We run a hire fleet for interior demolition and furnace wrecking, and we have our own plate, machining and hydraulics workshop.
We need a remote-controlled, cable-fed electric demolition robot with its own breaker, for buildings that no excavator can enter.

1. Volume is 60 machines a year. Aim for a build cost of 80,000 euros each, in parts and shop time.
2. It runs at 22 kW from a 400 V three-phase supply with a five-pole 63 A plug, and drags up to 50 m of cable.
3. It drives through a doorway 1,200 mm wide. At work it stands, and turns its arm all the way round, in a corridor 2,100 mm wide.
4. With the breaker it weighs no more than 2,800 kg, for goods lifts and old floors.
5. It travels at 2.5 km/h over rubble and climbs ramps of 20 degrees.
6. Measured from the centre it turns about, the breaker's tip reaches a wall 4.5 m away. It reaches a ceiling 5.0 m above the floor. It breaks floor with the chisel upright anywhere from 2.5 to 4.0 m out.
7. Beams and pipes get in the way, so the operator must be able to reach one spot, at one tool angle, with the arm in different positions.
8. It carries attachments of up to 270 kg, the breaker included, at full reach in any direction. That is at most 75% of the tipping load, to ISO 10567.
9. The breaker gives about 200 J a blow at 1,500 blows a minute. We rebuild breakers ourselves, so every wearing part must come out separately.
10. If any one supply line fails, the arm must not drop and the machine must not sink.
11. Emergency stops on the machine and on the remote each cut both motor power and movement.
12. It works indoors and out, in dust, rain and falling rubble. The bolts of the main turning bearing can be checked without lifting the upper part off.

The designer's answer:

**What the limits add up to**

The hard case is 270 kg held out sideways by a machine that fits a 1,200 mm door. With the arm at full reach, the tool's mounting face is 4.40 m from the slew axis. The payload alone then pulls 270 × 9.81 × 4.40 = 11.7 kN m, and the arm adds nearly as much. Width, mass and reach all pull against each other, so stability settles the layout first.

**Staying upright in a corridor**

Rubber tracks carry the machine. Four tyres inside the same width would load rubble edges at four points, where two belts spread the weight. The belts are 230 mm wide and measure 1,080 mm over both.

Standing on the tracks alone is not enough. By estimated masses, the centre of gravity of the 2,450 kg carrier lies 0.26 m toward the load. The tipping load over the belt's edge is then 2,450 × (0.54 − 0.26) / 3.86 = 178 kg. Four legs that swing down sideways move the tipping line out to the foot pins at 0.79 m. That gives 2,450 × (0.79 − 0.26) / 3.61 = about 360 kg, and 75% of it is 270 kg. Straight ahead, the tracks alone tip at 2,450 × (0.56 − 0.26) / 3.84 = about 190 kg. So the controller must let the arm reach out in any direction, or slew to the side, only once sensors have shown all four legs planted, and must keep them down until it is folded in again.

Longer legs would lift more but take up the corridor. The feet span 1,834 mm when down and about 1,930 mm as they swing. The turret's tail sweeps a radius of 0.89 m, so steel ballast slabs stand upright across the rear instead of on a longer tail.

With the arm out toward one leg, that foot carries about 0.55 of the whole weight, or 15 kN. The leg cylinder then needs about 72 kN at its worst lever of 113 mm. Its 80 mm bore gives 110 kN at 22 MPa.

**Three booms, not two**

Two booms and a tilting tool could reach the same points. For a given spot and tool angle they leave only one practical position, and a beam may be in it. A third boom gives the operator a choice.

The lengths are 880, 2,365 and 990 mm. With the chisel pressed in, the reach is 190 + 762 + 2,365 + 990 + 98 + 797 = 5,202 mm forward. It is about 5.9 m upward. The chisel stands upright on the floor from about 2.2 to 4.4 m.

**What each joint needs and gets**

Electric cylinders are possible, but the breaker needs oil anyway, so every movement runs on oil at up to 22 MPa.

- **First boom:** load and arm ask about 20 kN m. The smallest lever is 137 mm, so the cylinder pulls 146 kN. A 125 mm bore with a 60 mm rod gives 208 kN.
- **Second boom:** about 15 kN m over 174 mm is 86 kN, and a 100 mm bore gives 173 kN.
- **Third boom:** an 80 mm bore gives 7.3 kN m at its worst end, against under 5 kN m.
- **Tool tilt:** rockers and a link turn the tool through 140 degrees. They still give 5 kN m at the tucked-in end, where 270 kg held 0.4 m out asks 1.1 kN m.
- **Slew:** an inertia of about 8,000 kg m² brought to 36 degrees a second in 2 s needs 2.5 kN m. The drive gives 680 N m at a 17-tooth pinion on a 104-tooth ring, which is about 4 kN m.
- **Tracks:** a 20 degree ramp takes 8.5 kN plus about 2.5 kN of rolling drag. Two drives of 1,900 N m on a 176 mm radius pull 21.6 kN.

The long pins need care. At the second cylinder's base the fork is wide. A plain eye in its middle would bend the 50 mm pin to about 750 MPa. Sleeves on the eye put the bushes beside the plates and bring that down to about 325 MPa. The pins are 42CrMo4, induction-hardened, and run in greased bronze.

**Oil, and what happens when a hose bursts**

A 45 cm³ pump at 1,470 rpm gives 66 L/min. At 22 MPa that is 24 kW, more than the motor has, so the pump carries a power limiter. Each cylinder takes up to 45 L/min, which runs at 6.6 m/s in steel pipe of 12 mm bore.

Holding valves in the valve bank would leave a hose between valve and load. Instead, a double counterbalance valve is screwed to each of the eight cylinders and joined to both ports by steel pipe.

**A breaker the workshop can rebuild**

A bought breaker would be less work to develop, but its inner parts would come from one supplier. Ours is a cell of three 42CrMo4 blocks held by four long M12 screws. The thrust bush, tool bush, seals and valve spool all come out separately. The cell sits in acetal liners between rubber buffers, inside a welded case. It needs 36 L/min, and at 13 MPa that is 7.8 kW for 5 kW of blows.

**Plate work for sixty machines**

Cast booms and frames would need many patterns, each spread over 60 machines a year. Laser-cut S355 plate, bent and welded, needs none. It asks for flat sides, few bends and round bosses that are bored in line after welding. The slew ring's seats are faced after welding too.

To hold the cost, six of the eight cylinders share the 80 mm bore, and the main pins come in four diameters. Motor, pump, valves, slew ring and travel drives are bought. The hoods and side panels are the only drawn or embossed sheet.

**Cable, hoses and stops**

A bolted clamp on the rear frame anchors the supply cable, so its drag never reaches the electric box. Eight of the arm's hoses pass through combs on the deck and on the first boom, clear of the boom's heels. Six of them go on along the second boom as steel pipes.

The stop button and the remote's stop contacts are in series on a two-channel relay. One channel drops the motor contactor and the other cuts the valves' supply.

**Building it and getting back in**

Tracks and legs go onto the welded chassis first. Next come the slew ring, turret frame, power pack, tank, ballast, electric box and rear frame. The first boom's cylinder goes in before the power pack. The rest of the arm follows the rear frame, from the turret outward, and the hoods go on last.

A 32 mm hole in the deck comes over each outer ring bolt as the turret turns, and the inner bolts have their own holes. The tank has a 150 mm cleaning opening.

**Check against the brief**

1. Cost: not costed. Plate work, shared cylinder sizes and bought drives serve it. Parts and shop hours must be priced against the 80,000 euros before release.
2. Supply: met, as 22 kW at 400 V draws about 45 A through the five-pole 63 A plug. The cable anchor is to be tested with 50 m on the ground.
3. Doorway: met, with 1,080 mm over the tracks. Corridor: met for the machine, with 1,930 mm over the swinging feet and 1,780 mm over the turning tail. The arm turns inside that width only when it is folded upright, which takes about 3.9 m of height. Under a lower ceiling this is missed. The shorter boom of point 8 saves about 0.35 m. Question to the buyer: how low are the ceilings where the arm must turn right round?
4. Mass: 2,530 kg by estimate. Adding up the parts, with oil and hoses, comes nearer 2,700 kg. That is too close to 2,800 kg to call met on estimates, so it is to be weighed.
5. Travel: 2.5 km/h is met: the drive's 226 degrees a second on a 176 mm radius is 0.69 m/s, and takes 50 of the pump's 66 L/min. The ramp is met in pull; grip and balance are to be tested.
6. Reach: met, at 5.2 m forward, 5.9 m up and 2.2 to 4.4 m on the floor.
7. Choice of arm position: met, short of full reach. A spot and a tool angle set three conditions, and the arm has four joints, so one can be chosen freely and the others follow.
8. 270 kg: missed with a long tool pointed straight out. With the weight at the mounting face it just holds over the side, on estimated masses. With the weight 0.3 m further out, only about 250 kg is allowed. A tipping test decides the rating. This is the price of the narrow stance. The second boom must be 350 mm shorter: that weight then hangs at 4.35 m, and 75% of 2,450 × 0.53 / 3.56 is 274 kg. It leaves a reach of 4.85 m forward, 5.5 m up and just over 4.0 m on the floor. The 274 kg still rests on estimated masses, so the tipping test must be made with this boom.
9. Breaker: separate wearing parts, met inside the cell but missed on the case, whose wear plates are welded on and have to be cut off. They must be screwed on instead. Energy and rate are to be tested, and this is the largest development risk. A liner that stands proud of the cell must be trimmed at assembly.
10. Burst hose: met by layout, to be tested on every cylinder.
11. Stops: met by circuit, to be tested.
12. Bearing bolts: met, though the power pack must come up to reach the few inner bolts under it. Resistance to dust, rain and rubble is to be tested.

**To do next**

The model that follows has none of these changes yet.

1. Redraw the arm once the ceiling height is known. No release before this.
2. Add the lock between arm and legs and try it. No release before this.
3. Change the breaker's case. No release before this.
4. Price the parts and shop hours. No release before this.

design.py (build123d, millimetres) builds the pieces and their assembly, and ends with product, the parts list, where each made piece names the folder of its shop programs. Its other words: bodies: what moves as one, the first standing still; joins: how the copies of a body hold; joints: a tree, each at 0 in the pose drawn; stops: copies that meet at the end of a range; loops: pins that close a linkage; couples: gears, screws, belts and cables; springs: their two ends; cables: drawn only; order: each copy with the way it comes from, and how far; show: about six seconds of the product at work; yearly: how many are made in a year; spec: the ratings, loads, sizes and flows of such a product; drives: what moves each axis; tools: tool points with their payload. Part 1 of 7:

FILE: design.py
"""Remote-controlled demolition robot, 22 kW: tracked carrier on four legs, slewing turret, three booms and a hydraulic breaker.

The tool side is -x. Arm pieces are drawn with X along their link, Y toward its back and Z along its pins.
"""

import functools
import math
from collections import namedtuple

from build123d import *


def polar(radius, angle, centre=(0, 0)):
    return (centre[0] + radius * math.cos(math.radians(angle)), centre[1] + radius * math.sin(math.radians(angle)))


def ring(radius, count, first=0, centre=(0, 0)):
    return [polar(radius, first + 360 * k / count, centre) for k in range(count)]


def grid(xs, ys):
    return [(x, y) for x in xs for y in ys]


def turned(point, angle, centre=(0, 0)):
    """A point of a link, seen from the link before it."""
    return polar(math.hypot(*point), angle + math.degrees(math.atan2(point[1], point[0])), centre)


def heading(a, b):
    return math.degrees(math.atan2(b[1] - a[1], b[0] - a[0]))


def lobe(centre, radius):
    """In an outline: a round end about that centre. Other points are (x, y), (x, y, radius) or (x, y, -chamfer)."""
    return (*centre, radius, "lobe")


def mirrored(half):
    """An outline from its half on +x."""
    return half + [(-p[0], *p[1:]) for p in reversed(half) if p[0]]


# ---------------------------------------------------------------- general
SIDES = (-1, 1)
CLEAR = {4: 4.5, 5: 5.5, 6: 6.6, 8: 9, 10: 11, 12: 13.5, 16: 17.5}  # ISO 273 medium
PITCH = {4: 0.7, 5: 0.8, 6: 1, 8: 1.25, 10: 1.5, 12: 1.75, 16: 2, 20: 2.5}
WELD_PLAY = 0.4  # round a boss or tube in a cut hole
RUN_PLAY = 0.15  # off a pin; its bush closes by half of that when it is pressed in
PRESS_FIT, SMALL_PRESS_FIT = 0.08, 0.06  # on a bush, and on one of 32 or less
END_PLAY = 0.5  # each side of a hub or eye
LEAD_IN = 1
ROOT_R = 0.5  # at the shoulders of hardened pieces
FINE = 1.5  # the pitch of ports, to ISO 9974

# ---------------------------------------------------------------- pins, bosses, hubs and bushes
Pivot = namedtuple("Pivot", "d boss hub bush bush_long head")
HEAVY = Pivot(d=70, boss=96, hub=100, bush=80, bush_long=60, head=90)
LARGE = Pivot(d=50, boss=76, hub=84, bush=60, bush_long=60, head=70)
SMALL = Pivot(d=40, boss=62, hub=68, bush=48, bush_long=45, head=60)
SHORT = SMALL._replace(bush_long=32)  # its bushes lie close to the fork
TILT = Pivot(d=55, boss=78, hub=80, bush=63, bush_long=45, head=76)  # tilt cylinder, link and rockers meet on this pin
PIN_HEAD_T, PIN_CAP_T, PIN_SCREW, PIN_TAP_DEPTH = 5, 6, 12, 24
KEEPER, KEEPER_DEPTH = (6, 16), 12  # a spring pin through the head keeps each pin from turning in its bosses
BOSS_PROUD, HUB_RELIEF, SLEEVE_ROOT_FACE = 2, 4, 3
NIPPLE, EYE_NIPPLE_ANGLE, GREASE_GROOVE, GREASE_HOLE = 8, 225, (6, 0.8), 4  # grease nipples to DIN 71412, and the way through a bush

# ---------------------------------------------------------------- tracks
TRACK_LINKS, TRACK_W, TRACK_Y = 70, 230, 425
WHEEL_X, WHEEL_Z, CORD_R = 564, 250, 176  # the track keeps its pitch of 48 at its steel cords
PATH_T, PATH_HALF = 10, 66  # its roller path, inside the cords
WHEEL_R = CORD_R - PATH_T
CARCASS_T, LUG_H, LUG_ROOT, LUG_TOP = 24, 20, 30, 20  # straight, staggered lugs
GUIDE_FROM, GUIDE_TO, GUIDE_H = 18, 38, 18  # the guide horns as two ribs
SPROCKET_TEETH, SPROCKET_TIP_R, WHEEL_T = 23, 187, 25
TOOTH_ROOT, TOOTH_TIP, POCKET = 24, 10, (30, 14, 30)
DRUM_R, DRUM_FLANGE_R, DRUM_END = 110, 140, 105
SPROCKET_BOLTS = ring(125, 9)
DRIVE_SPIGOT_R, DRIVE_FLANGE_R, DRIVE_MOTOR_R, DRIVE_MOTOR_END = 80, 115, 70, -200
DRIVE_BOLTS = ring(97, 8, 22.5)
FRAME_HALF, OUTER_WEB_T, INNER_WEB_T = 67, 10, 12
FRAME_FRONT, FRAME_REAR, FRAME_LOW, FRAME_TOP, FRAME_SOLE = -620, 366, 175, 326, 96
FRAME_TOP_X, FRAME_FLOOR_X, FRAME_TOP_T = (-612, 360), (-612, -130), 12
GUIDE_HALF, IDLER_GAP, IDLER_GAP_END = 57, 36, -338  # top and floor fork round the idler, and box in the yoke's slide blocks
IDLER_MOUTH = (72, -548, -500)  # the fork is wider over the hub, for a grease gun: its width, and where it narrows
ROLLER_R, ROLLER_WAIST_R, ROLLER_TREAD = 45, 25, 42
ROLLER_AXLE_D, ROLLER_BUSH_D, ROLLER_BUSH_L = 25, 32, 30
WHEEL_SEALS, WHEEL_SEAL_W, WHEEL_SEAL_SEAT = {25: 35, 40: 52}, 7, 8  # shaft and outside, to DIN 3760
THRUST_WASHER_T, THRUST_WASHER_D = 2, {25: 56, 40: 68}
EAR_R = 32
BOTTOM_ROLLERS = [(x, WHEEL_Z - WHEEL_R + ROLLER_R) for x in (-300, -100, 100, 300)]
TOP_ROLLERS = [(x, WHEEL_Z + WHEEL_R - ROLLER_R) for x in (-225, 145)]
IDLER_HUB_L, IDLER_SLOT, IDLER_SLOT_X, IDLER_HOLES = 96, 14, (-580, -437), ring(100, 5, 90)  # the slot shows how far the idler has been taken up
IDLER = SHORT
IDLER_NIPPLE, YOKE_IN = IDLER_HUB_L / 2 - WHEEL_SEAL_SEAT - IDLER.bush_long / 2, IDLER_HUB_L / 2 + END_PLAY + THRUST_WASHER_T
YOKE_T, YOKE_H, YOKE_NOSE, YOKE_BACK, YOKE_BACK_T, YOKE_BACK_H = 15, 2 * (GUIDE_HALF - END_PLAY), 40, 198, 25, 106
# The grease cylinder pushes the yoke, and stands on a spring that its own tie rod keeps caged: at 24 kN, twice the drive's greatest pull.
RECOIL, SPRING_WIRE, SPRING_D, SPRING_FITTED, SPRING_FREE, SPRING_COILS = 20, 22, 110, 280, 337, 8
SPRING_WALL_T, SPRING_WALL_HOLE, SPRING_SEAT_T, SPRING_SEAT_SCREWS = 15, 44, 15, grid((-45, 45), (-45,))
ADJUSTER_D, ADJUSTER_ROD, ADJUSTER_FLANGE_T, PLUNGER_D, PLUNGER_L, PLUNGER_HEAD = 60, 20, 12, 36, 130, (42, 20)
SLACKEN, TAKE_UP = 30, 30  # the plunger's way in, to lift the track off, and out, as track and wheels wear
SPRING_X = YOKE_BACK + SLACKEN + ADJUSTER_FLANGE_T
HATCH_AT, GREASE_HATCH, GREASE_HATCH_SCREWS = (20, 260), (90, 60, 3), grid((-33, 33), (0,))
EYE_PAD_AT, EYE_PAD = (320, 238), (90, 110, 8)
EYE_ROD, EYE_R, EYE_LEG, EYE_HINGE, EYE_STRAP = 14, 28, 50, 16, (26, 46, 22)

# ---------------------------------------------------------------- centre frame
CHASSIS_END, CHASSIS_HALF, CHASSIS_T = 800, 190, 12
CHASSIS_LOW, CHASSIS_NOSE, CHASSIS_HIGH, CHASSIS_TOP_T = 120, 290, 430, 20
CHASSIS_SLOPE = (645, 765)
BELLY_T, BELLY_INSET, END_T = 10, 8, 15
CROSS_X, CROSS_TUBE = 200, (120, 100, 8)
NECK_TUBE, HOSE_WINDOW = (160, 120, 10), (110, 70)
TRAVEL_HOSE_HOLE = (400, 330, 70)
SERVICE_AT, SERVICE_HOLE, SERVICE_COVER = (-500, 0), (240, 200), (290, 250, 4)
SERVICE_SCREWS = grid((-132, 132), (-100, 100))
LEG_VALVE, LEG_VALVE_BOLTS = (190, 90, 100), grid((-80, 80), (-30, 30))

# ---------------------------------------------------------------- legs: X outward from the pivot, Y up
LEG_X, LEG_PIVOT, LEG_RANGE = 950, (200, 290), (-10, 90)
LEG_RAM_BASE, LEG_RAM_TIP, FOOT_PIVOT = (-27, 163), (580, -171), (592, -244)
BRACKET_T, BRACKET_HALF = 15, 64
LEG_T, LEG_HALF, LEG_TAPER, LEG_END = 8, 95, 3.6, 652
ROOF_START, ROOF_SLOPE, ROOF_PITCH, ROOF_T = (267, 116), 32, 20, 6
LEG_FLOOR, LEG_FLOOR_T = [(75, -78), (165, -118), (555, -227)], 6  # it carries the foot's lengthwise thrust to the pivot
LEG_WINDOW, LEG_WINDOW_AT = (110, 46, 21), 275  # the cylinder's banjo dips into it when the leg folds, so far from the floor's bend
LEG_SOLE = -266
LEG_CAP_T, LEG_COVER_T, LEG_CAP_Y = 8, 3, (-258, -152)
LEG_COVER_SCREWS = grid((-33, 33), (-245, -166))
FOOT_L, FOOT_W, FOOT_T, FOOT_TURN, FOOT_RISE = 250, 165, 12, 62, 22
FOOT_LUG_T, FOOT_LUG_HALF, FOOT_PIN_D, FOOT_PIN_HALF, FOOT_ROCK = 15, 46, 16, 59, 7
LEG_GUARD_RIDGE, LEG_GUARD_W, LEG_GUARD_T = ((70, 166), (292, 124)), 136, 4
STRAP_W, STRAP_T, STRAP_BACK = 94, 5, -52
PAD, PAD_SCREWS = (56, 24, 6), grid((-17, 17), (0,))
LEG_PAD_AT = (185, 28)

# ---------------------------------------------------------------- slew ring: four-point ball ring with outer teeth
SEAT_T, UPPER_SEAT_T, SEAT_R, UPPER_SEAT_R = 40, 15, 305, 265
SEAT_HALF, CHASSIS_DISC_HALF, SEAT_TAP_DEPTH = 297, 275, 32  # flats toward the tracks
PILOT_H, PILOT_W, PILOT_PLAY = 5, 26, 0.1  # both seats are faced after welding, and a pilot on each centres its race
RING_Z = CHASSIS_HIGH + CHASSIS_TOP_T + SEAT_T
RING_H, OUTER_RACE_H, RACE_STEP, RACE_R, RING_BORE_R = 75, 57, 10, 260, 212
RING_MODULE, RING_TEETH, PINION_TEETH, BACKLASH = 6, 104, 17, 0.4
OUTER_BOLTS, INNER_BOLTS = ring(286, 18), ring(235, 18, 10)
LOWER_FIXING, UPPER_FIXING, FIXING_D = *(ring(r - PILOT_W / 2, 6) for r in (RACE_R, RING_BORE_R)), CLEAR[6]  # screws hold the weldments there to be milled
BOLT_ACCESS_AT, BOLT_ACCESS_D = polar(286, 250), 32  # through the deck: slewing brings it over each outer bolt
PINION_AT = (0, -RING_MODULE * (RING_TEETH + PINION_TEETH) / 2)
SLEW_DRIVE_BOLTS, SLEW_DRIVE_NECK_R, SLEW_DRIVE_PILOT = ring(78, 6), 50, (125, 12)  # the pilot sets the centre distance
PINION_GUARD, PINION_GUARD_T = (70, 48, 68), 6  # half width, and from the pinion to its ends and to its back
PINION_HATCH_Z, PINION_HATCH_D = 532, 44  # a nipple fills the pinion's guard with grease, and a hatch shows the teeth
RACE_GREASE_PORTS = {s: polar(235, 100 * s) for s in SIDES}  # drilled on to the raceway; a line leads from each to a nipple in the skirt
GREASE_RISER, GREASE_RISER_HOLE, GREASE_LINE_D, BULKHEAD_STUD, SKIRT_NIPPLE_AT = (11, 55), 20, 6, 20, (165, -12)
RING_GUARD_R, RING_GUARD_T = 323, 3
UNION_R, UNION_SPINDLE_R, UNION_FLAT, UNION_BOLTS, UNION_FLANGE = 55, 40, 33, ring(72, 4, 45), (124, 12)

# ---------------------------------------------------------------- turret
DECK_Z, DECK_T = RING_Z + RING_H + UPPER_SEAT_T, 20
FLOOR = DECK_Z + DECK_T
TURRET_HALF, TURRET_REAR, REAR_CORNER = 520, 775, 115
SKIRT_T, SKIRT_KNEE, SILL_T, SILL_W, SILL_Z = 5, 638, 8, 50, 697
SKIRT_END, DECK_HALF, NOSE_X = 646, 492, -335
SKIRT_FRONT = {-1: (-135, -200), 1: (-325, -335)}  # at the outer corner and at the cheek; the pump's side is longer
SKIRT_CREASE = 440
SKIRT_LAMP, SKIRT_LAMP_STUD = (90, 52, 24), 18
CHEEK_IN, CHEEK_T, CHEEK_WINDOW = 140, 25, (45, 672, 100)
# The arm's hoses pass the rotary union in a stack behind a fence, and leave the deck through a comb: both keep them out of the lanes of boom 1's heels.
HOSE_D, HOSE_STACK_Y, HOSE_ROW = 20, (-92, -72), (-88, -68, -34, -14, 14, 34, 68, 88)  # compact two-wire hose DN12, 28 MPa, to every cylinder and the breaker
FENCE, FENCE_Y, FENCE_T = [(-10, FLOOR), (-10, 680, 10), (-80, 680, 20), (-180, 628, 10), (-180, FLOOR)], HOSE_STACK_Y[0] - HOSE_D / 2 - 1.5, 4
COMB_X, COMB, COMB_COVER, COMB_PINCH = -285, (204, 24, 20), (186, 4), 0.5
COMB_BOLTS = grid((COMB_X,), (-51, 51))
HOOD_T, HOOD_SIDE, HOOD_IN, HOOD_BEVEL, HOOD_EDGE_R, HOOD_REAR = 3, 518, 190, 87, 14, 558
HOOD_CREASE = {-1: [(-140, SILL_Z), (-140, 1105, 422), (HOOD_REAR, 1224)],
               1: [(-318, SILL_Z), (-318, 982, 150), (-205, 1024, 60), (-55, 1130, 300), (HOOD_REAR, 1224)]}
HOOD_FLARE = {-1: (-55, 8), 1: (-12, 8)}  # of its inner edge against the crease
HOOD_WALL = [(-20, SILL_Z), (-20, 760, 20), (78, 760, 20), (78, 990, 20), (285, 990, 40), (430, 1175, 40), (540, 1190)]  # its lower edge
HOOD_TABS, HOOD_TAB = (50, 335, 485), (30, 38, 32, 4)
HOOD_REST, HOOD_REST_X = (145, 30, 8), 520  # for the screw at its inner corner
CLINCH_HOLE = 8.75  # for a self-clinching nut M6
PANEL_T, PANEL_INSET, PANEL_LAP, EMBOSS_H = 2, 8, 42, 5
PANEL_SCREWS = [(x, 716) for x in (-22, 137, 268, 400, 540)] + [(540, 920), (540, 1110), (415, 1088), (252, 1060), (85, 983), (-14, 851)]
EMBOSS = [(515, 778, 15), (515, 1008, 15), (122, 924, 60), (52, 862, 40), (85, 778, 45)]
VENTS, VENT, VENT_R = grid((413, 447, 481), (835, 872, 909, 946)), (24, 17), 8
REAR_T, REAR_FRONT, REAR_HIGH, CAP_T = 6, 562, 1137, 4
CAP_Z = REAR_HIGH + HOOD_BEVEL
GRILLE = grid((-230, -130, -30, 70), range(760, 1090, 32)) + grid((235, 335), range(720, 890, 32))  # for cooler and motor
BALLAST_T, BALLAST_TOP = {"Front ballast": 70, "Rear ballast": 65}, 1135  # two upright slabs round cooler and motor
BALLAST_HALF = {"Front ballast": 464, "Rear ballast": 395}
BALLAST_X = {"Front ballast": TURRET_REAR - REAR_T - sum(BALLAST_T.values()), "Rear ballast": TURRET_REAR - REAR_T - BALLAST_T["Rear ballast"]}
MOTOR_TUNNEL, FAN_WINDOW_R, COOLER_HOSE_WINDOW = 178, 176, (-285, 775, 90)
COOLER_ROOM, CORNER_BALLAST_LOW = (225, 193), 930  # cooler and motor part the rear slab: its corner is welded to the front one
BALLAST_BOLT_Y, BALLAST_TAP_DEPTH, REAR_BOLTS = (-250, 190), 36, grid((-350, -130, 90), (660,)) + grid((-355, 355), (1080,))
BALLAST_BOLTS = grid([x + BALLAST_T[name] / 2 for name, x in BALLAST_X.items()], BALLAST_BOLT_Y)
WING_BOLT, WING_BLOCK = (590, 716), (36, 20)
HOLDER_Y, HOLDER_Z, HOLDER_END, HOLDER_TUBE = -225, 1190, 848, (50, 50, 4)
# Behind the holder a bolted clamp anchors the trailing cable to the rear frame; from there it lies slack to the box.
ANCHOR_X, ANCHOR, ANCHOR_SQUEEZE, ANCHOR_BOLTS, ANCHOR_PLATE_T = 648, (60, 70, 24), 1.5, grid((-16, 16), (-22.5, 22.5)), 8
ANCHOR_PAD_T = CAP_Z - CAP_T - HOLDER_Z - ANCHOR[2]
MOTOR_CABLE_X, CABLE_CLIPS_Y, CABLE_CLIP = 700, (-130, 120), (20, 2, 22)  # it crosses on the ballast, under the top cap; a clip's width, thickness and reach
CABLE_CLIP_DEPTH, CABLE_CLIP_TAP = MOTOR_CABLE_X - CABLE_CLIP[2] - BALLAST_X["Front ballast"], 20
BEACON_AT, WORK_LAMP_AT, STOP_AT, AERIAL_AT = (470, -380), (612, -380), (667, -300), (640, 300)
BEACON_LEAD_AT, SUPPLY_D = (580, -335), 24
BEACON_ARM_W, BEACON_ARM_T = 70, 8
WORK_LAMP_R, WORK_LAMP_Z = 70, 148

# ---------------------------------------------------------------- power pack: IEC 180 B35 motor, SAE B pump
MOTOR_FACE, MOTOR_Y, MOTOR_HEIGHT, MOTOR_PAD_T, MOTOR_L = 146, 296, 180, 20, 570  # on its rubber buffers it keeps 10 clear of the frame all round
MOTOR_FLANGE_R, MOTOR_SPIGOT_R, MOTOR_BOLTS = 175, 125, ring(150, 4, 45)
MOTOR_SHAFT, MOTOR_KEY = (48, 110), (14, 3.5)
MOTOR_FEET = grid((121, 400), (-139.5, 139.5))
MOTOR_FLANGE_T, MOTOR_PAD_STUDS = 15, (18, 37)
MOTOR_FOOT_T, MOTOR_STUDS = 18, [(MOTOR_FACE + x, MOTOR_Y + y) for x, y in MOTOR_FEET]
MOTOR_Z = FLOOR + MOTOR_PAD_T + MOTOR_HEIGHT
BELL_L, PUMP_SPIGOT_D, PUMP_BOLTS, PUMP_SHAFT, PUMP_KEY, PUMP_L = 196, 101.6, grid((0,), (-73, 73)), (25.4, 46), (6.35, 2.8), 215
COUPLING_HUB, COUPLING_GAP, COUPLING_D, COUPLING_HUB_D = 50, 26, 95, 85  # jaw coupling of size 42

# ---------------------------------------------------------------- tank, cooler, valves and electric box
TANK_Y, TANK_T, TANK_BASE_T, TANK_LID_T = (-295, 118), 3, 6, 10
TANK_WALL = [(255, FLOOR + TANK_BASE_T), (255, 876), (446, 1120), (600, 1120), (600, FLOOR + TANK_BASE_T)]  # it stands behind the bolts of the slew ring
TANK_BOLTS = grid((238, 614), (-220, -84))
DRAINS_AT = ((80, 745), (0, 755))  # the drains of pump and rotary union
SUCTION_BORE, SUCTION_D, SUCTION_BEND_R, SUCTION_CLAMP_W = 40, 50, 150, 20  # 66 L/min flow at 0.9 m/s
HOSE_TAIL, TAIL_BORE, TAIL_BARB, STUB_D, STUB_SHOULDER = 45, 36, (1, 8), 48, 8
PUMP_PORTS, PUMP_INLET = (110, 180), (-8, -148)
FILTER_AT, FILTER_D, FILTER_BOLTS = (520, 30), 80, grid((0,), (-56, 56))
BREATHER_AT, LEVEL_AT, SUCTION_AT = (520, -110), (520, -200), (0, MOTOR_Z + PUMP_INLET[1])
TANK_DRAIN_AT, TANK_DRAIN_ACCESS, SIGHT_GLASS_AT = (450, -250), 40, (150, 90)  # the glass and the cleaning cover lie so far up the sloping wall
LEVEL_SWITCH_L, LEVEL_FLOAT_L = 270, 40  # the float stays under the oil with every rod out
TANK_COVER_AT, TANK_OPENING, TANK_COVER_D, TANK_COVER_BOLTS = (150, -175), 150, 210, ring(90, 8, 22.5)
TANK_FLANGE_T, TANK_GASKET_T, TANK_GASKET_GAP, TANK_COVER_T = 12, 2, 1.6, 5
COOLER_AT, COOLER, COOLER_BOLTS = (-80, 920), (400, 380, 60), grid((-208, 208), (-140, 140))
VALVE_AT, VALVE_SECTIONS, VALVE_SECTION, VALVE_BOLTS = (400, -400), 9, 41, grid((-218, 218), (-40, 40))
BOX_AT, BOX, BOX_PLATE_T, BOX_T, BOX_MOUNT_H, BOX_RAIL_T = (404, 970), (400, 240, 122), 6, 2, 20, 12
BOX_RIM_W, BOX_RIM_T, BOX_COVER_T = 18, 6, 3
BOX_MOUNTS, BOX_SCREWS = grid((-60, 160), (-100, 100)), grid((-190, -80, 30, 140), (-131, 133)) + [(-211, 0)]  # all ahead of the rear wall's wing
SWITCHGEAR = {"Control fuse": (110, 35, 80, 65), "Main breaker": (166, 54, 90, 75), "Contactor": (55, 55, 125, 118),  # place, width, height, depth
              "Power supply": (-13, 60, 125, 112), "Safety relay": (-64, 23, 100, 112)}
BOARD_AT, BOARD, BOARD_HOLES, STANDOFF_H = (-140, 0), (110, 150, 1.6), grid((-49, 49), (-69, 69)), 10
BOX_GLANDS, GLAND_DEPTH, BOX_END_T = {"supply": 132, "motor": 55, "rear": -102, "front": -166}, 45, 4
MOTOR_CABLE_D, SIGNAL_D, GLAND_WAYS, BOX_DRAIN = 22, 7, ring(9, 6) + [(0, 0)], (-100, 100, 12)
BOX_SEAL_GAP, BOX_SEAL_T, BOX_SEAL_W, BOX_STUDS, COVER_STUD, DECK_STUD, EARTH_STUD_H = 2.6, 4, 10, ((-180, -100), (184, 92)), (-150, 30), (135, -350), 18
RECEIVER_AT, RECEIVER, RECEIVER_BOLTS = (608, 1030), (120, 90, 45), grid((-45, 45), (0,))  # on the right wing of the rear wall
# The main breaker is the supply's disconnector too (IEC 60204-1): a shaft runs from its side to a padlockable handle on the rear wall.
SWITCH_SHAFT_DEPTH, SWITCH_SHAFT_D, SWITCH_SHAFT_END, SWITCH_SHAFT_HOLE = 30, 8, (5, 16), 20  # its ends are square
MAIN_SWITCH_AT, MAIN_HANDLE_D, MAIN_HANDLE_NECK, MAIN_HANDLE_ROOM = (TANK_Y[0] - BOX_RAIL_T - BOX_MOUNT_H - BOX_PLATE_T - SWITCH_SHAFT_DEPTH, BOX_AT[1]), 64, 20, 22

# ---------------------------------------------------------------- arm: each angle from the link before, boom 1 from the forward horizontal
BOOM1_FOOT = (-190, 792)
BOOM1_L, BOOM2_L, BOOM3_L = 880, 2365, 990
BOOM1_ANGLE, BOOM2_ANGLE, BOOM3_ANGLE, TOOL_ANGLE = 138.5, -74, -82.5, -5.5
BOOM1_RANGE, BOOM2_RANGE, BOOM3_RANGE, TOOL_RANGE = (30, 140), (-111, -18), (-100, 23), (-115, 25)
RAM1_BASE = (-245, 52)  # from the boom's foot, X forward
RAM2_BASE, RAM2_TIP = (497, -66), (947, -153)
RAM3_BASE, RAM3_TIP = (1604, -146), (162, -119)
RAM4_BASE, ROCKER_PIVOT, ROCKER_L, LINK_L, LINK_PIN = (72, 259), (853, 14), 262, 234, (34, 160)
BOOM1_IN, BOOM1_T, BOOM1_WEB_T = 110, 25, 10
BOOM2_IN, BOOM2_T, BOOM2_WEB_T = 90, 10, 8
BOOM3_IN, BOOM3_T, BOOM3_WEB_T = 70, 10, 8
BOOM1_SIDE = [lobe((-112, 38), 65), (-20, -62, 200), (400, -95, 400), lobe(RAM2_BASE, 56), (590, -93, 150), (760, -93, 150),
              lobe((BOOM1_L, 0), 62), (740, 38, 250), (420, 92, 400), (215, 58, 400), (20, 62, 200)]  # deepest where its box ends
BOOM1_TUBE_AT, BOOM1_TUBE = (355, -39), (80, 12)  # a thick tube closes the box against the slew's torque, and the welds run round it without an end
BOOM1_FRONT = [polar(BOOM1_TUBE[0] / 2, -125, BOOM1_TUBE_AT), (-17, -46), (-136, 7)]
BOOM1_BACK = [polar(LARGE.hub / 2, 60), polar(BOOM1_TUBE[0] / 2, 131, BOOM1_TUBE_AT)]
BOOM1_COMB_AT = 55  # a second comb holds the hoses on the front plate, so far from its end that their loop has room
BOOM2_SIDE = [lobe((0, 0), 62), (110, -100, 200), (640, -98, 500), (830, -130, 200), lobe(RAM2_TIP, 52), (1040, -152, 100), (1510, -152, 100),
              lobe(RAM3_BASE, 44), (1690, -80, 80), (2110, -73, 600), (2270, -88, 150), lobe((BOOM2_L, 0), 70), (2290, 88, 150),
              (1056, 60, 1500), (713, 34, 1500), (380, 28, 900), (140, 64, 300)]
BOOM2_TOP = [(50, 55), (140, 56), (380, 20), (713, 26), (1056, 52), (2260, 79)]
BOOM2_BOTTOM = [(95, -68), (720, -68), (1020, -92), (1085, -143), (1470, -143), (1545, -88), (1630, -46), (2245, -35)]
BOOM2_LEAD_D, BOOM2_LEAD_AT = 32, (30, -55)  # the lamp's cable enters the box so far under the top plate and off its middle
SADDLE_X, SADDLE_T = 1472, 10  # takes the thrust of the third cylinder
BOOM3_SIDE = [lobe((0, 0), 52), lobe(RAM3_TIP, 44), (350, -38, 220), (900, -36, 100), lobe((BOOM3_L, 0), 46), (900, 66, 100), (275, 152, 120), lobe(RAM4_BASE, 45)]
BOOM3_DOUBLER, DOUBLER_T = [(650, 30, 12), (790, -29, 60), (900, -29, 100), lobe((BOOM3_L, 0), 40), (900, 59, 100), (790, 74, 60)], 4
BOOM3_TOP = [(30, 52), (290, 138), (935, 49)]
BOOM3_BOTTOM = [(60, -30), (940, -30)]
FORK_IN, FORK_T = 85, 15  # rockers and tool bracket
ROCKER_BOW, ROCKER_W, ROCKER_END_R, ROCKER_TOP_R = 30, 64, 43, 47
LINK_IN, LINK_T, LINK_W, LINK_WEB = 50, 15, 52, (90, 10)
BRACKET_FACE, BRACKET_PLATE_T, TOOL_AXIS = 78, 20, 105
FLANGE, FLANGE_BOLTS = (280, 220, 20), grid((120,), (-60, 0, 60)) + grid((-55, 55), (-93, 93)) + grid((-120,), (-75, 75))
PIPE_D, PIPE_WALL, PIPE_PITCH, PIPE_BEND_R = 16, 2, 26, 100
PIPE_BORE = PIPE_D - 2 * PIPE_WALL  # no fitting is narrower
PIPE_RUN = [(290, 22), (700, 14), (2180, 58)]
PIPES = {"Long pipe": (290, 2180), "Middle pipe": (365, 2100), "Short pipe": (290, 1480)}  # their ends are staggered, so that a spanner fits each union
PIPE_UNION_L, PIPE_SOCKET, PIPE_NUT = 56, 14, 30
CLAMPS_AT, CLAMP, CLAMP_SCREWS, CLAMP_PLATE_T = (400, 960, 1420, 1980), (108, 13, 25), (-45, 45), 10
HOSE_BLOCK_AT, HOSE_BLOCK = (345, 55), (50, 36, 36)
BOOM_LAMP_AT = (2040, 60)

# ---------------------------------------------------------------- cylinders: honed tube, chromed rod, screwed gland and piston
Ram = namedtuple("Ram", "bore rod tube pivot eye_r eye_w cap piston gland spigot")
RAM_125 = Ram(bore=125, rod=60, tube=145, pivot=HEAVY, eye_r=53, eye_w=60, cap=20, piston=43, gland=40, spigot=45)
RAM_100 = Ram(bore=100, rod=55, tube=115, pivot=LARGE, eye_r=42, eye_w=60, cap=18, piston=45, gland=46, spigot=42)
RAM_80 = Ram(bore=80, rod=45, tube=95, pivot=SMALL, eye_r=36, eye_w=45, cap=14, piston=34, gland=40, spigot=33)
TILT_EYE = RAM_80._replace(pivot=TILT, eye_r=44)
EYE_FOOT, EYE_SCREWS, EYE_TAP_DEPTH, SPANNER_HOLE = 3, grid((30,), (-12, 12)), 16, (6.5, 5)
CAP_FLANGE, RAM_NOSE, GLAND_HEAD, GLAND_THREAD, THREAD_RELIEF, ROD_RELIEF, RAM_PITCH = 6, 12, 8, 24, 4, 3, 2
PISTON_PLAY, ROD_PLAY, SEAL_W, SEAL_H, SEAL_SQUEEZE, CORD, THIN_CORD = 0.5, 0.4, 8, 5, 0.7, 3, 2
DEEP_GROOVE, DEEP_GROOVE_W, O_RING_GROOVE_W, BACK_UP_T = 15.5, 6.3, 4, 1.4  # piston and buffer seals lie in grooves to ISO 7425
BAND_T, BAND_PLAY, BAND_EDGE, PISTON_BAND, ROD_BAND = 1.5, 0.06, 3, 6.3, 15  # piston and rod run on guide bands, clear of the metal
WIPER_SEAT, WIPER_CASE, WIPER_LIP = 8, 7, 10  # an open seat to ISO 6195 B: the lip stands outside the gland
PISTON_SPANNER_HOLE, PISTON_LOCK, PISTON_LOCK_TAP = (8, 10), (5, 10), 12  # the piston is torqued by a pin spanner and locked by a set screw
GLAND_SEAT, SEAL_LEAD_IN = 1.5, 20  # over the bore, so that the piston seal passes the port untouched; the angle of the cones
ROD_BEVEL, ROD_BEVEL_ANGLE, CAP_BEVEL_ANGLE, ROOT_FACE = 0.2, 35, 30, 2  # weld grooves: a share of the rod's diameter, and a V through the tube's wall
PORT_THREAD, PORT_BORE, PORT_STUD, PORT_HEX, PLUG_THREAD, PLUG_HEX = 22, 13, 12, 27, 16, 22  # the smaller thread takes drain plug and accumulator
PORT_D, PORT_H, PORT_SEAT = 30, 12, 2  # a boss is let into a spot face on the tube
PORT_LAP = BAND_EDGE - 1  # the base port reaches so far over the shut piston, short of its guide band
BANJO, BANJO_GROOVE, BANJO_CROSS_HOLE, BANJO_HEAD = (38, 24), (30, 16), 7, 6
BANJO_NECK, BANJO_NECK_D, BANJO_SOCKET, BANJO_DIP = 28, 22, 10, 5
# A double counterbalance valve is screwed to each tube, and steel pipes join it to both ports: no hose lies between valve and load.
HOLDING_VALVE, HOLDING_LEAD, HOLDING_PAD, HOLDING_SCREWS, HOLDING_SINK = (100, 90, 30), 115, (80, 24, 8), grid((-28, 28), (0,)), (11, 8.5)
HOLDING_PORT_Y, HOLDING_PORT_Z, HOLDING_EDGE_R, CARTRIDGE_OUT, VALVE_ELBOW, ELBOW_NECK_D = 31, 12, 14, 30, (39, 34), 26
HOLDING_TOP = HOLDING_PORT_Z + HOLDING_VALVE[2] / 2
RAM_PIPE_D, RAM_PIPE_BEND_R, RAM_PIPE_NUT, RAM_PIPE_SOCKET = PIPE_D, 48, 24, 16
SPACER, GUARD_T = (22, 44, 20), 4
RAM2_GUARD, RAM3_GUARD, RAM4_GUARD = (690, 108, 80), (520, 62, 10), (520, 62, 40)  # length, half width, depth past the axis
RAM3_GUARD_RELIEF = 22  # its far wall passes over the holding valve
LIFT_GUARD_SLOT = [lobe((x, -20), 5) for x in (485, 565)]
SLIDE_T, SLIDE_WALL, SLIDE_PLAY, SLIDE_SCREWS, SLIDE_TAP_DEPTH = 20, 9, 0.6, (-41, 41), 16  # a guard's free end rides on the tube
SLIDE_GAPS = {RAM_100: (-35, 35), RAM_80: (165, 300)}  # where the slide is open for ports and hoses
SYSTEM_MPA = 22

# ---------------------------------------------------------------- breaker: X from its flange toward the tip
CASE_END, CASE_T, NOSE_T, NOSE_BAND, CASE_KEEL = 455, 8, 15, (45, 4), (90, 290, 350)  # the sides run deeper beside the valve: how deep, and where they rise
CELL, CELL_R, TIE_BOLTS, TIE_TAP_DEPTH = 118, 10, grid((-47, 47), (-47, 47)), 40
LINER_T, LINER_PLAY, LINER_SQUEEZE, WINDOW_PLAY, WINDOW_R = 4, 0.25, 1, (14, 4), 20  # the cell slides in four liners, between two buffers
CASE_HALF = CELL / 2 + LINER_PLAY + LINER_T
BUFFER_T, BUFFER_SQUEEZE, BACK_HEAD_END, BARREL_END, FRONT_HEAD_END = 16, 2, 80, 282, 445
BARREL_FLAT, HAMMER_BORE, HAMMER_LOWER, HAMMER_UPPER, HAMMER_STROKE = 58, 56, 50, 44, 48
HAMMER_PLAY, SPOOL_PLAY, CHISEL_PLAY = 0.06, 0.04, 0.3
HAMMER_TOP, HAMMER_LANDS, ANVIL, HAMMER_OVERRUN = 74, ((160, 180), (212, 238)), 334, 14  # at rest, past where it strikes
DASHPOT_D, DASHPOT_L = 56.2, 8  # below the lower chamber: the oil that it traps brakes a blank blow
RETAINER_D, RETAINER_X, RETAINER_RINGS = 66, (70, 112), (75, 91, 105)
RETAINER_SEALS = (("Hammer seal", 78), ("Hammer seal", 87), ("Step seal", 103))  # against the gas, the drained oil and the upper chamber
BARREL_SEALS, HAMMER_SEAL_W = (("Step seal", 255), ("Hammer seal", 264), ("Dust seal", 273)), 6
UPPER_LEAK, LOWER_LEAK, LEAK_W, LEAK_GROOVE_D, LEAK_HOLE = 98, 250, 4, 66, 3  # grooves that drain both seal packs to the return
LEAK_WAY_D, LEAK_WAY_AT, LEAK_WAY_END, LEAK_CROSS_END = 8, (30, 44), 176, 12
GAS_ROOM, GAS_VALVE_X, GAS_VALVE, GAS_VALVE_SINK = (60, 56), 50, 12, (25, 10)
# The lower chamber is always under pressure and lifts the hammer. 24 above the blow its land uncovers the signal chamber, which throws the spool:
# the upper chamber, of twice the area, gets pressure. 4 before the blow its waist vents the signal chamber, and the spool goes back.
Chamber = namedtuple("Chamber", "start width d port at depth ring")  # the groove; its port to the valve; the inside of the port's O-ring
CHAMBERS = {"upper": Chamber(112, 14, 62, 16, 117, 29.5, 21), "return": Chamber(166, 16, 76, 10, 170, 22, 12),
            "signal": Chamber(194, 6, 64, 5, 197, 27, 12), "lower": Chamber(220, 10, 90, 18, 230, 20, 21)}
GALLERY_D, GALLERIES = 12, {-1: (47, 155), 1: (42, 107)}  # pressure and return: radius, depth
BREAKER_PORT_X, BREAKER_PORT_DEPTH, RING_SEAT_DEPTH = 106, 19, 1.5
CHISEL_D, CHISEL_TIP, CHISEL_POINT = 60, 817, 75
CHISEL_FLAT, CHISEL_FLOAT, CHISEL_STUB = (24, 7), 20, (50, 14)  # the flat is longer than the float, so the feed bears on the thrust bush alone
THRUST_BUSH_D, THRUST_BUSH_X, THRUST_BORE = 72, (322, 378), 52  # thrust ring and upper bush in one
COLLAR_D, COLLAR_END, TOOL_BUSH_D, TOOL_BUSH_START = 90, 510, 74, 404  # the collar is the front head's nose, and bears the bush over its whole length
BUSH_PIN_X, BUSH_GROOVE = 422, (10.4, 3)  # a cross pin lies in a groove round the bush
PASTE_GROOVES, PASTE_GROOVE_D, TOOL_WIPER_X, PASTE_SINK = (440, 472), 63, 499, (18, 6)  # the nipple feeds the room between both bushes
TOOL_PIN_X, TOOL_PIN_D, TOOL_PIN_SEAT, PUNCH_D, STOP_PIN_AT, STOP_PIN = 390, 20, -49, 12.5, 46, (10, 100)
# The hollow spool has pressure at both ends: its thicker tail holds it on the floor, until the signal pushes on its collar.
SPOOL_D, SPOOL_COLLAR_D, SPOOL_TAIL_D, SPOOL_WAIST_D, SPOOL_BORE = 20, 24, 22, 16.5, 13
SPOOL_L, SPOOL_WAIST, SPOOL_COLLAR, SPOOL_STROKE, SPOOL_FLOOR = 112, (8, 66), (90, 96), 11, 107
VALVE_BLOCK_X, VALVE_BLOCK, COLLAR_ROOM_X, VALVE_SLOT = (81, 260), (80, 36), 193, (18, 8, 114)
SLEEVE_D, SLEEVE_FIT, VALVE_PLUG, VALVE_PLUG_HOLE = 26, 0.05, (30, 16, 36, 4), 20.5  # the plug: thread and collar, to DIN 908
VENT_D, VENT_X, VENT_WAY_D, VENT_WAY_Y, VENT_PLUG_SEAT = 4, 213, 7, 21, 9  # from behind the collar to the return
VALVE_BLOCK_SCREWS, VALVE_TAP_DEPTH, COUNTERBORE = grid((132, 242), (-31, 31)), 15, (14, 11)
ACCUMULATOR_X, ACCUMULATOR_R, ELBOW_OUT = 95, 66, 70
GUSSET, GUSSET_Y = (90, 42, 8), 30
PORT_DOUBLER, NIPPLE_GUARD = (26, 140, 50, 4), (38, 76)  # from, to, half width and thickness; the pad round the grease and punch holes

# ---------------------------------------------------------------- sizes that follow
CHEEK_FORK = CHEEK_IN + CHEEK_T + BOSS_PROUD
BOOM1_FORK = BOOM1_IN + BOOM1_T + BOSS_PROUD
BOOM2_FORK = BOOM2_IN + BOOM2_T + BOSS_PROUD
BOOM3_FORK = BOOM3_IN + BOOM3_T + BOSS_PROUD
LEG_RAM_FORK = 58
BOOM2_HUB_END = BOOM1_FORK - (CHEEK_FORK - CHEEK_IN)
LARGE_EYE, SMALL_EYE = RAM_100.eye_w / 2 + END_PLAY, RAM_80.eye_w / 2 + END_PLAY
EYE_SLEEVES = {
    "Ram 1 base sleeve": (RAM_125, 75), "Ram 2 base sleeve": (RAM_100, 75), "Ram 2 tip sleeve": (RAM_100, 55), "Eye sleeve 40": (RAM_80, 42)}
WIDE_EYE = {name: ram.eye_w / 2 + length + END_PLAY for name, (ram, length) in EYE_SLEEVES.items()}
BOSSES = {  # size, from and to, counted from the middle of the pin
    "Cheek boss": (LARGE, CHEEK_IN, CHEEK_FORK), "Cheek ram boss": (HEAVY, WIDE_EYE["Ram 1 base sleeve"], CHEEK_FORK), "Head boss": (HEAVY, BOOM2_HUB_END, BOOM1_FORK),
    "Boom 1 ram boss": (LARGE, WIDE_EYE["Ram 2 base sleeve"], BOOM1_FORK), "Boom 2 lift boss": (LARGE, WIDE_EYE["Ram 2 tip sleeve"], BOOM2_FORK),
    "Fork boss": (SMALL, FORK_IN, BOOM2_FORK), "Rocker boss": (TILT, FORK_IN, BOOM2_FORK), "Boom 2 ram boss": (SMALL, SMALL_EYE, BOOM2_FORK),
    "Boom 3 ram boss": (SMALL, WIDE_EYE["Eye sleeve 40"], BOOM3_FORK), "Leg ram boss": (SMALL, SMALL_EYE, LEG_RAM_FORK)}
HUBS = {  # size and length
    "Boom 1 hub": (LARGE, 2 * (CHEEK_IN - END_PLAY)), "Boom 2 hub": (HEAVY, BOOM2_HUB_END - END_PLAY - LARGE_EYE),
    "Pivot hub": (SMALL, 2 * (FORK_IN - END_PLAY)), "Tool hub": (SHORT, 2 * (FORK_IN - END_PLAY)), "Link hub": (TILT, FORK_IN - END_PLAY - SMALL_EYE)}
HUB_NIPPLES = {**{name: HUBS[name][1] / 2 for name in ("Boom 1 hub", "Pivot hub", "Tool hub")},
               "Boom 2 hub": HUBS["Boom 2 hub"][1] - HEAVY.bush_long / 2, "Link hub": TILT.bush_long / 2 - 2}
PINS = {  # size and half the grip
    "Cheek ram pin": (HEAVY, CHEEK_FORK), "Head pin": (HEAVY, BOOM1_FORK), "Rocker pin": (TILT, BOOM2_FORK),
    "Cheek pin": (LARGE, CHEEK_FORK), "Boom 1 pin": (LARGE, BOOM1_FORK), "Lift pin": (LARGE, BOOM2_FORK),
    "Fork pin": (SMALL, BOOM2_FORK), "Boom 3 pin": (SMALL, BOOM3_FORK), "Leg ram pin": (SMALL, LEG_RAM_FORK)}
RAM_SIZES = {f"{ram.bore}": ram for ram in (RAM_125, RAM_100, RAM_80)}
O_RINGS = {  # inside and cord
    **{f"O-ring {size}": (ram.bore - 4, CORD) for size, ram in RAM_SIZES.items()}, **{f"Rod O-ring {size}": (ram.spigot - 3, THIN_CORD) for size, ram in RAM_SIZES.items()},
    **{f"Port O-ring {chamber.ring}": (chamber.ring, THIN_CORD) for chamber in CHAMBERS.values()}, "Retainer O-ring": (RETAINER_D - 5, CORD)}
SAME_SHAPE = {"Bracket boss": "Fork boss", "Bracket pin": "Fork pin", "Bracket pin cap": "Pin cap 40"}  # in another paint


def link_pin(tool_angle):
    return turned(LINK_PIN, tool_angle, (BOOM3_L, 0))


def rocker_top(tool_angle):
    span = math.dist(ROCKER_PIVOT, link_pin(tool_angle))
    spread = math.degrees(math.acos((ROCKER_L**2 + span**2 - LINK_L**2) / (2 * ROCKER_L * span)))
    return polar(ROCKER_L, heading(ROCKER_PIVOT, link_pin(tool_angle)) + spread, ROCKER_PIVOT)


Drive = namedtuple("Drive", "ram base tip angle span")
TIP_EYES = {"Ram 4": TILT_EYE}
RAMS = {  # each cylinder's base, and its tip at any angle of the joint that it drives
    "Ram 1": Drive(RAM_125, RAM1_BASE, lambda a: polar(BOOM1_L, a), BOOM1_ANGLE, BOOM1_RANGE),
    "Ram 2": Drive(RAM_100, RAM2_BASE, lambda a: turned(RAM2_TIP, a, (BOOM1_L, 0)), BOOM2_ANGLE, BOOM2_RANGE),
    "Ram 3": Drive(RAM_80, RAM3_BASE, lambda a: turned(RAM3_TIP, a, (BOOM2_L, 0)), BOOM3_ANGLE, BOOM3_RANGE),
    "Ram 4": Drive(RAM_80, RAM4_BASE, rocker_top, TOOL_ANGLE, TOOL_RANGE),
    "Leg ram": Drive(RAM_80, LEG_RAM_BASE, lambda a: turned(LEG_RAM_TIP, a), 0, LEG_RANGE)}
Stations = namedtuple("Stations", "shut stroke now tube_start floor tube_end ports rod_long")


def stations(name):
    """Lengths of a cylinder, and places along it from its base pin."""
    ram, base, tip, angle, span = RAMS[name]
    shut, full = sorted(math.dist(base, tip(a)) for a in span)
    shut, stroke = math.floor(shut), math.ceil(full) - math.floor(shut)
    foot = ram.eye_r + EYE_FOOT
    floor = foot + ram.cap + RAM_NOSE
    gland = floor + ram.piston + stroke
    return Stations(shut, stroke, math.dist(base, tip(angle)), foot + CAP_FLANGE, floor, gland + RAM_NOSE + ram.gland,
                    (floor + PORT_LAP - PORT_BORE / 2, gland + PORT_BORE / 2), shut - TIP_EYES.get(name, ram).eye_r - EYE_FOOT - floor)


def gland_thread(ram):
    return ram.bore + 5

def cone(step):
    """The length of a seal's lead-in over that step in diameter."""
    return round(step / 2 / math.tan(math.radians(SEAL_LEAD_IN)), 1)


def cap_bevel(ram):
    """The root's radius, and half the width, of the weld groove between cap and tube."""
    root = ram.bore / 2 + ROOT_FACE
    return root, round((ram.tube / 2 - root) * math.tan(math.radians(CAP_BEVEL_ANGLE)), 1)


def leg_half(x):
    """Half the width of a leg's inside, x from its pivot."""
    return LEG_HALF - x * math.tan(math.radians(LEG_TAPER)) - LEG_T / math.cos(math.radians(LEG_TAPER))


def pipe_y(x):
    (x0, y0), (x1, y1) = PIPE_RUN[:2] if x < PIPE_RUN[1][0] else PIPE_RUN[1:]
    return y0 + (y1 - y0) * (x - x0) / (x1 - x0)


def pipe_points(name):
    start, end = PIPES[name]
    return [(start, pipe_y(start)), PIPE_RUN[1], (end, pipe_y(end))]


# ================================================================ sketches and features
def edges_through(points, closed=True):
    """Lines and arcs through corners, rounded or chamfered, and round lobes."""
    count = len(points)
    sense = math.copysign(1, sum(a[0] * b[1] - a[1] * b[0] for a, b in zip(points, points[1:] + points[:1])))
    lines = []
    for a, b in zip(points, points[1:] + points[:closed]):
        ra, rb = (sense * p[2] if len(p) == 4 else 0 for p in (a, b))
        out = heading(a, b) - 90 - math.degrees(math.asin((rb - ra) / math.dist(a[:2], b[:2])))
        lines.append([Vector(*polar(ra, out, a)), Vector(*polar(rb, out, b))])
    ways = [(b - a).normalized() for a, b in lines]
    corners = {}
    for k in range(not closed, count - (not closed)):
        point, before, after = points[k], lines[k - 1], lines[k]
        if len(point) == 3:
            back = -point[2] if point[2] < 0 else point[2] * math.tan(math.radians(ways[k - 1].get_angle(ways[k])) / 2)
            before[1], after[0] = before[1] - ways[k - 1] * back, after[0] + ways[k] * back
        if len(point) > 2:
            corners[k] = Edge.make_line(before[1], after[0]) if point[2] < 0 else Edge.make_tangent_arc(before[1], ways[k - 1], after[0])
    return [edge for k, line in enumerate(lines) for edge in ([corners[k]] if k in corners else []) + [Edge.make_line(*line)]]


def outline(points):
    face = Face(Wire(edges_through(list(points))))
    return face if face.normal_at().Z > 0 else -face


def rect(x0, y0, x1, y1, radius=0):
    return outline([(x, y, radius) if radius else (x, y) for x, y in ((x0, y0), (x1, y0), (x1, y1), (x0, y1))])


def centred(width, height, radius=0, at=(0, 0)):
    return rect(at[0] - width / 2, at[1] - height / 2, at[0] + width / 2, at[1] + height / 2, radius)


def disc(radius, at=(0, 0)):
    return Face(Wire.make_circle(radius, Plane((*at, 0))))


def hexagon(flats, at=(0, 0)):
    return outline(ring(flats / math.sqrt(3), 6, 0, at))


def left_turn(a, b, c):
    return (heading(b, c) - heading(a, b) + 180) % 360 - 180


def beside(points, distance):
    """The line that runs that far to the left of an open line."""
    out = [polar(distance, heading(*points[:2]) + 90, points[0])]
    for a, b, c in zip(points, points[1:], points[2:]):
        turn = left_turn(a, b, c)
        corner = polar(distance / math.cos(math.radians(turn / 2)), heading(a, b) + turn / 2 + 90, b)
        out.append((*corner, b[2] - math.copysign(1, turn) * distance) if len(b) > 2 else corner)
    return out + [polar(distance, heading(*points[-2:]) + 90, points[-1])]


def square_to(line, point):
    """The place on a line that is nearest to a point."""
    along = math.dist(line[0], point) * math.cos(math.radians(heading(line[0], point) - heading(*line)))
    return polar(along, heading(*line), line[0])


def bent(points, t, radius):
    """The section of a bent strip that lies on the left of a line, with that inside radius."""
    line = [points[0], *((*b, radius + t * (left_turn(a, b, c) > 0)) for a, b, c in zip(points, points[1:], points[2:])), points[-1]]
    return outline(line + beside(line, t)[::-1])


def gear(teeth, module):
    """Involute teeth of 20 degrees, with a tooth on +x."""
    pitch = teeth * module / 2
    base, root, tip = pitch * math.cos(math.radians(20)), pitch - 1.25 * module, pitch + module
    involute = lambda r: math.degrees(math.sqrt((r / base) ** 2 - 1) - math.acos(base / r))
    half = lambda r: 90 / teeth - math.degrees(BACKLASH / 4 / pitch) + involute(pitch) - involute(max(r, base))
    flank, edges = [max(root, base), pitch, tip], []
    for k in range(teeth):
        spot = lambda r, side, k=k: polar(r, 360 * k / teeth + side * half(r))
        for side in SIDES:
            edges.append(Edge.make_three_point_arc(*(spot(r, side) for r in flank)))
            if base > root:
                edges.append(Edge.make_line(spot(root, side), spot(base, side)))
        edges += [Edge.make_line(spot(tip, -1), spot(tip, 1)), Edge.make_line(spot(root, 1), spot(root, -1, k + 1))]
    return Face(Wire(edges))


def pad(sketch, low, high, plane=Plane.XY, mode=Mode.ADD):
    """Extrudes one sketch or several from low to high above the plane."""
    sketches = sketch if isinstance(sketch, list) else [sketch]
    extrude([plane.offset(low) * s for s in sketches], high - low, dir=plane.z_dir, mode=mode)


def pocket(sketch, low, high, plane=Plane.XY):
    pad(sketch, low, high, plane, Mode.SUBTRACT)


def holes(spots, d, low=-300, high=300, plane=Plane.XY):
    pocket([disc(d / 2, spot) for spot in spots], low, high, plane)


def spin(profile, mode=Mode.ADD):
    """Revolves a profile of (radius, z) about Z."""
    revolve(Plane.XZ * outline(profile), Axis.Z, mode=mode)


def sleeve(inside, outside, low, high, edge=LEAD_IN):
    spin([(inside / 2, low, -edge), (outside / 2, low, -edge), (outside / 2, high, -edge), (inside / 2, high, -edge)])


def tube_section(width, height, wall):
    return centred(width, height, 2 * wall) - centred(width - 2 * wall, height - 2 * wall, wall)


def bent_pipe(points, d, radius, wall=PIPE_WALL):
    path = Wire(edges_through([points[0], *((*corner, radius) for corner in points[1:-1]), points[-1]], closed=False))
    sweep(Plane(path @ 0, z_dir=path % 0) * (disc(d / 2) - disc(d / 2 - wall)), path)


FROM_TOP = Plane((0, 0, 0), (1, 0, 0), (0, 1, 0))  # sketch (x, -z), extruded along +Y


# ================================================================ pins, bosses, hubs and bushes
def keeper_spot(size):
    return ((size.d + size.head) / 4, 0)


def make_boss(name):
    size, start, end = BOSSES[name]
    with BuildPart() as boss:
        sleeve(size.d, size.boss, 0, end - start)
        holes([keeper_spot(size)], KEEPER[0], end - start - KEEPER_DEPTH, end - start)
    return boss.part


def make_hub(name):
    size, length = HUBS[name]
    with BuildPart() as hub:
        sleeve(size.bush, size.hub, 0, length)
        if length > 2 * size.bush_long:  # a shoulder behind each bush; the grease lies between them
            pad(disc(size.hub / 2) - disc((size.d + HUB_RELIEF) / 2), size.bush_long, length - size.bush_long)
        if name in HUB_NIPPLES:
            holes([(0, -HUB_NIPPLES[name])], NIPPLE, 0, size.hub, FROM_TOP)
    return hub.part


def make_grease_nipple():
    with BuildPart() as nipple:
        spin([(0, -5.5), (NIPPLE / 2, -5.5), (NIPPLE / 2, 0), (2.3, 0), (2.3, 5.5), (3.25, 7), (2.3, 9.5), (0, 9.5)])
        pad(outline(ring(5.2, 6)), 0, 3)
    return nipple.part


def make_bush(size):
    (width, depth), middle = GREASE_GROOVE, size.bush_long / 2
    with BuildPart() as bush:
        sleeve(size.d, size.bush + PRESS_FIT, 0, size.bush_long, 0.8)
        pocket([disc(size.bush) - disc(size.bush / 2 - depth), disc(size.d / 2 + depth)], middle - width / 2, middle + width / 2)
        holes([(0, -middle)], GREASE_HOLE, 0, size.bush, FROM_TOP)
    return bush.part


def make_pin(name):
    size, half = PINS[name]
    r = (size.d - RUN_PLAY) / 2
    with BuildPart() as pin:
        spin([(0, -half), (r, -half, -2), (r, half, ROOT_R), (size.head / 2, half), (size.head / 2, half + PIN_HEAD_T, -1), (0, half + PIN_HEAD_T)])
        holes([keeper_spot(size)], CLEAR[KEEPER[0]], half, half + PIN_HEAD_T)
        holes([(0, 0)], PIN_SCREW, -half, -half + PIN_TAP_DEPTH)
    return pin.part


def make_pin_cap(size):
    with BuildPart() as cap:
        pad(disc(size.head / 2), 0, PIN_CAP_T)
        holes([(0, 0)], CLEAR[PIN_SCREW])
    return cap.part


def make_spring_pin(d, length):
    with BuildPart() as pin:
        pad(disc(d / 2) - disc(0.3 * d) - rect(0, -0.5, d, 0.5), -length / 2, length / 2)
    return pin.part


# ================================================================ cylinders
def eye_outline(ram):
    foot = ram.eye_r + EYE_FOOT
    return outline([lobe((0, 0), ram.eye_r), (foot, -ram.eye_r), (foot, ram.eye_r)])


def eye_nipple_place(ram):
    return Location(Plane((*polar(ram.eye_r, EYE_NIPPLE_ANGLE), 0), (0, 0, 1), (*polar(1, EYE_NIPPLE_ANGLE), 0)))


def make_ram_eye(ram):
    with BuildPart() as eye:
        pad(eye_outline(ram), -ram.eye_w / 2, ram.eye_w / 2)
        holes([(0, 0)], ram.pivot.bush)
        holes(EYE_SCREWS, 8, ram.eye_r - EYE_TAP_DEPTH, ram.eye_r, FROM_TOP)  # for a guard
        holes([(0, 0)], NIPPLE, -ram.eye_r, 0, Plane(eye_nipple_place(ram)))
    return eye.part


def make_eye_sleeve(name):
    ram, length = EYE_SLEEVES[name]
    inside, outside = ram.pivot.bush / 2, ram.pivot.hub / 2
    root = inside + SLEEVE_ROOT_FACE
    with BuildPart() as eye_sleeve:
        spin([(inside, 0, -LEAD_IN / 2), (root, 0), (outside, outside - root), (outside, length, -LEAD_IN), (inside, length, -LEAD_IN)])
    return eye_sleeve.part


def make_ram_cap(ram):
    spigot, nose, (root, bevel) = ram.bore / 2 - 0.1, ram.bore / 2 - 8, cap_bevel(ram)
    with BuildPart() as cap:
        spin([(0, 0), (ram.tube / 2, 0, -1), (ram.tube / 2, CAP_FLANGE - bevel), (root, CAP_FLANGE), (spigot, CAP_FLANGE), (spigot, ram.cap, -1),
              (nose, ram.cap), (nose, ram.cap + RAM_NOSE, -1), (0, ram.cap + RAM_NOSE)])
    return cap.part
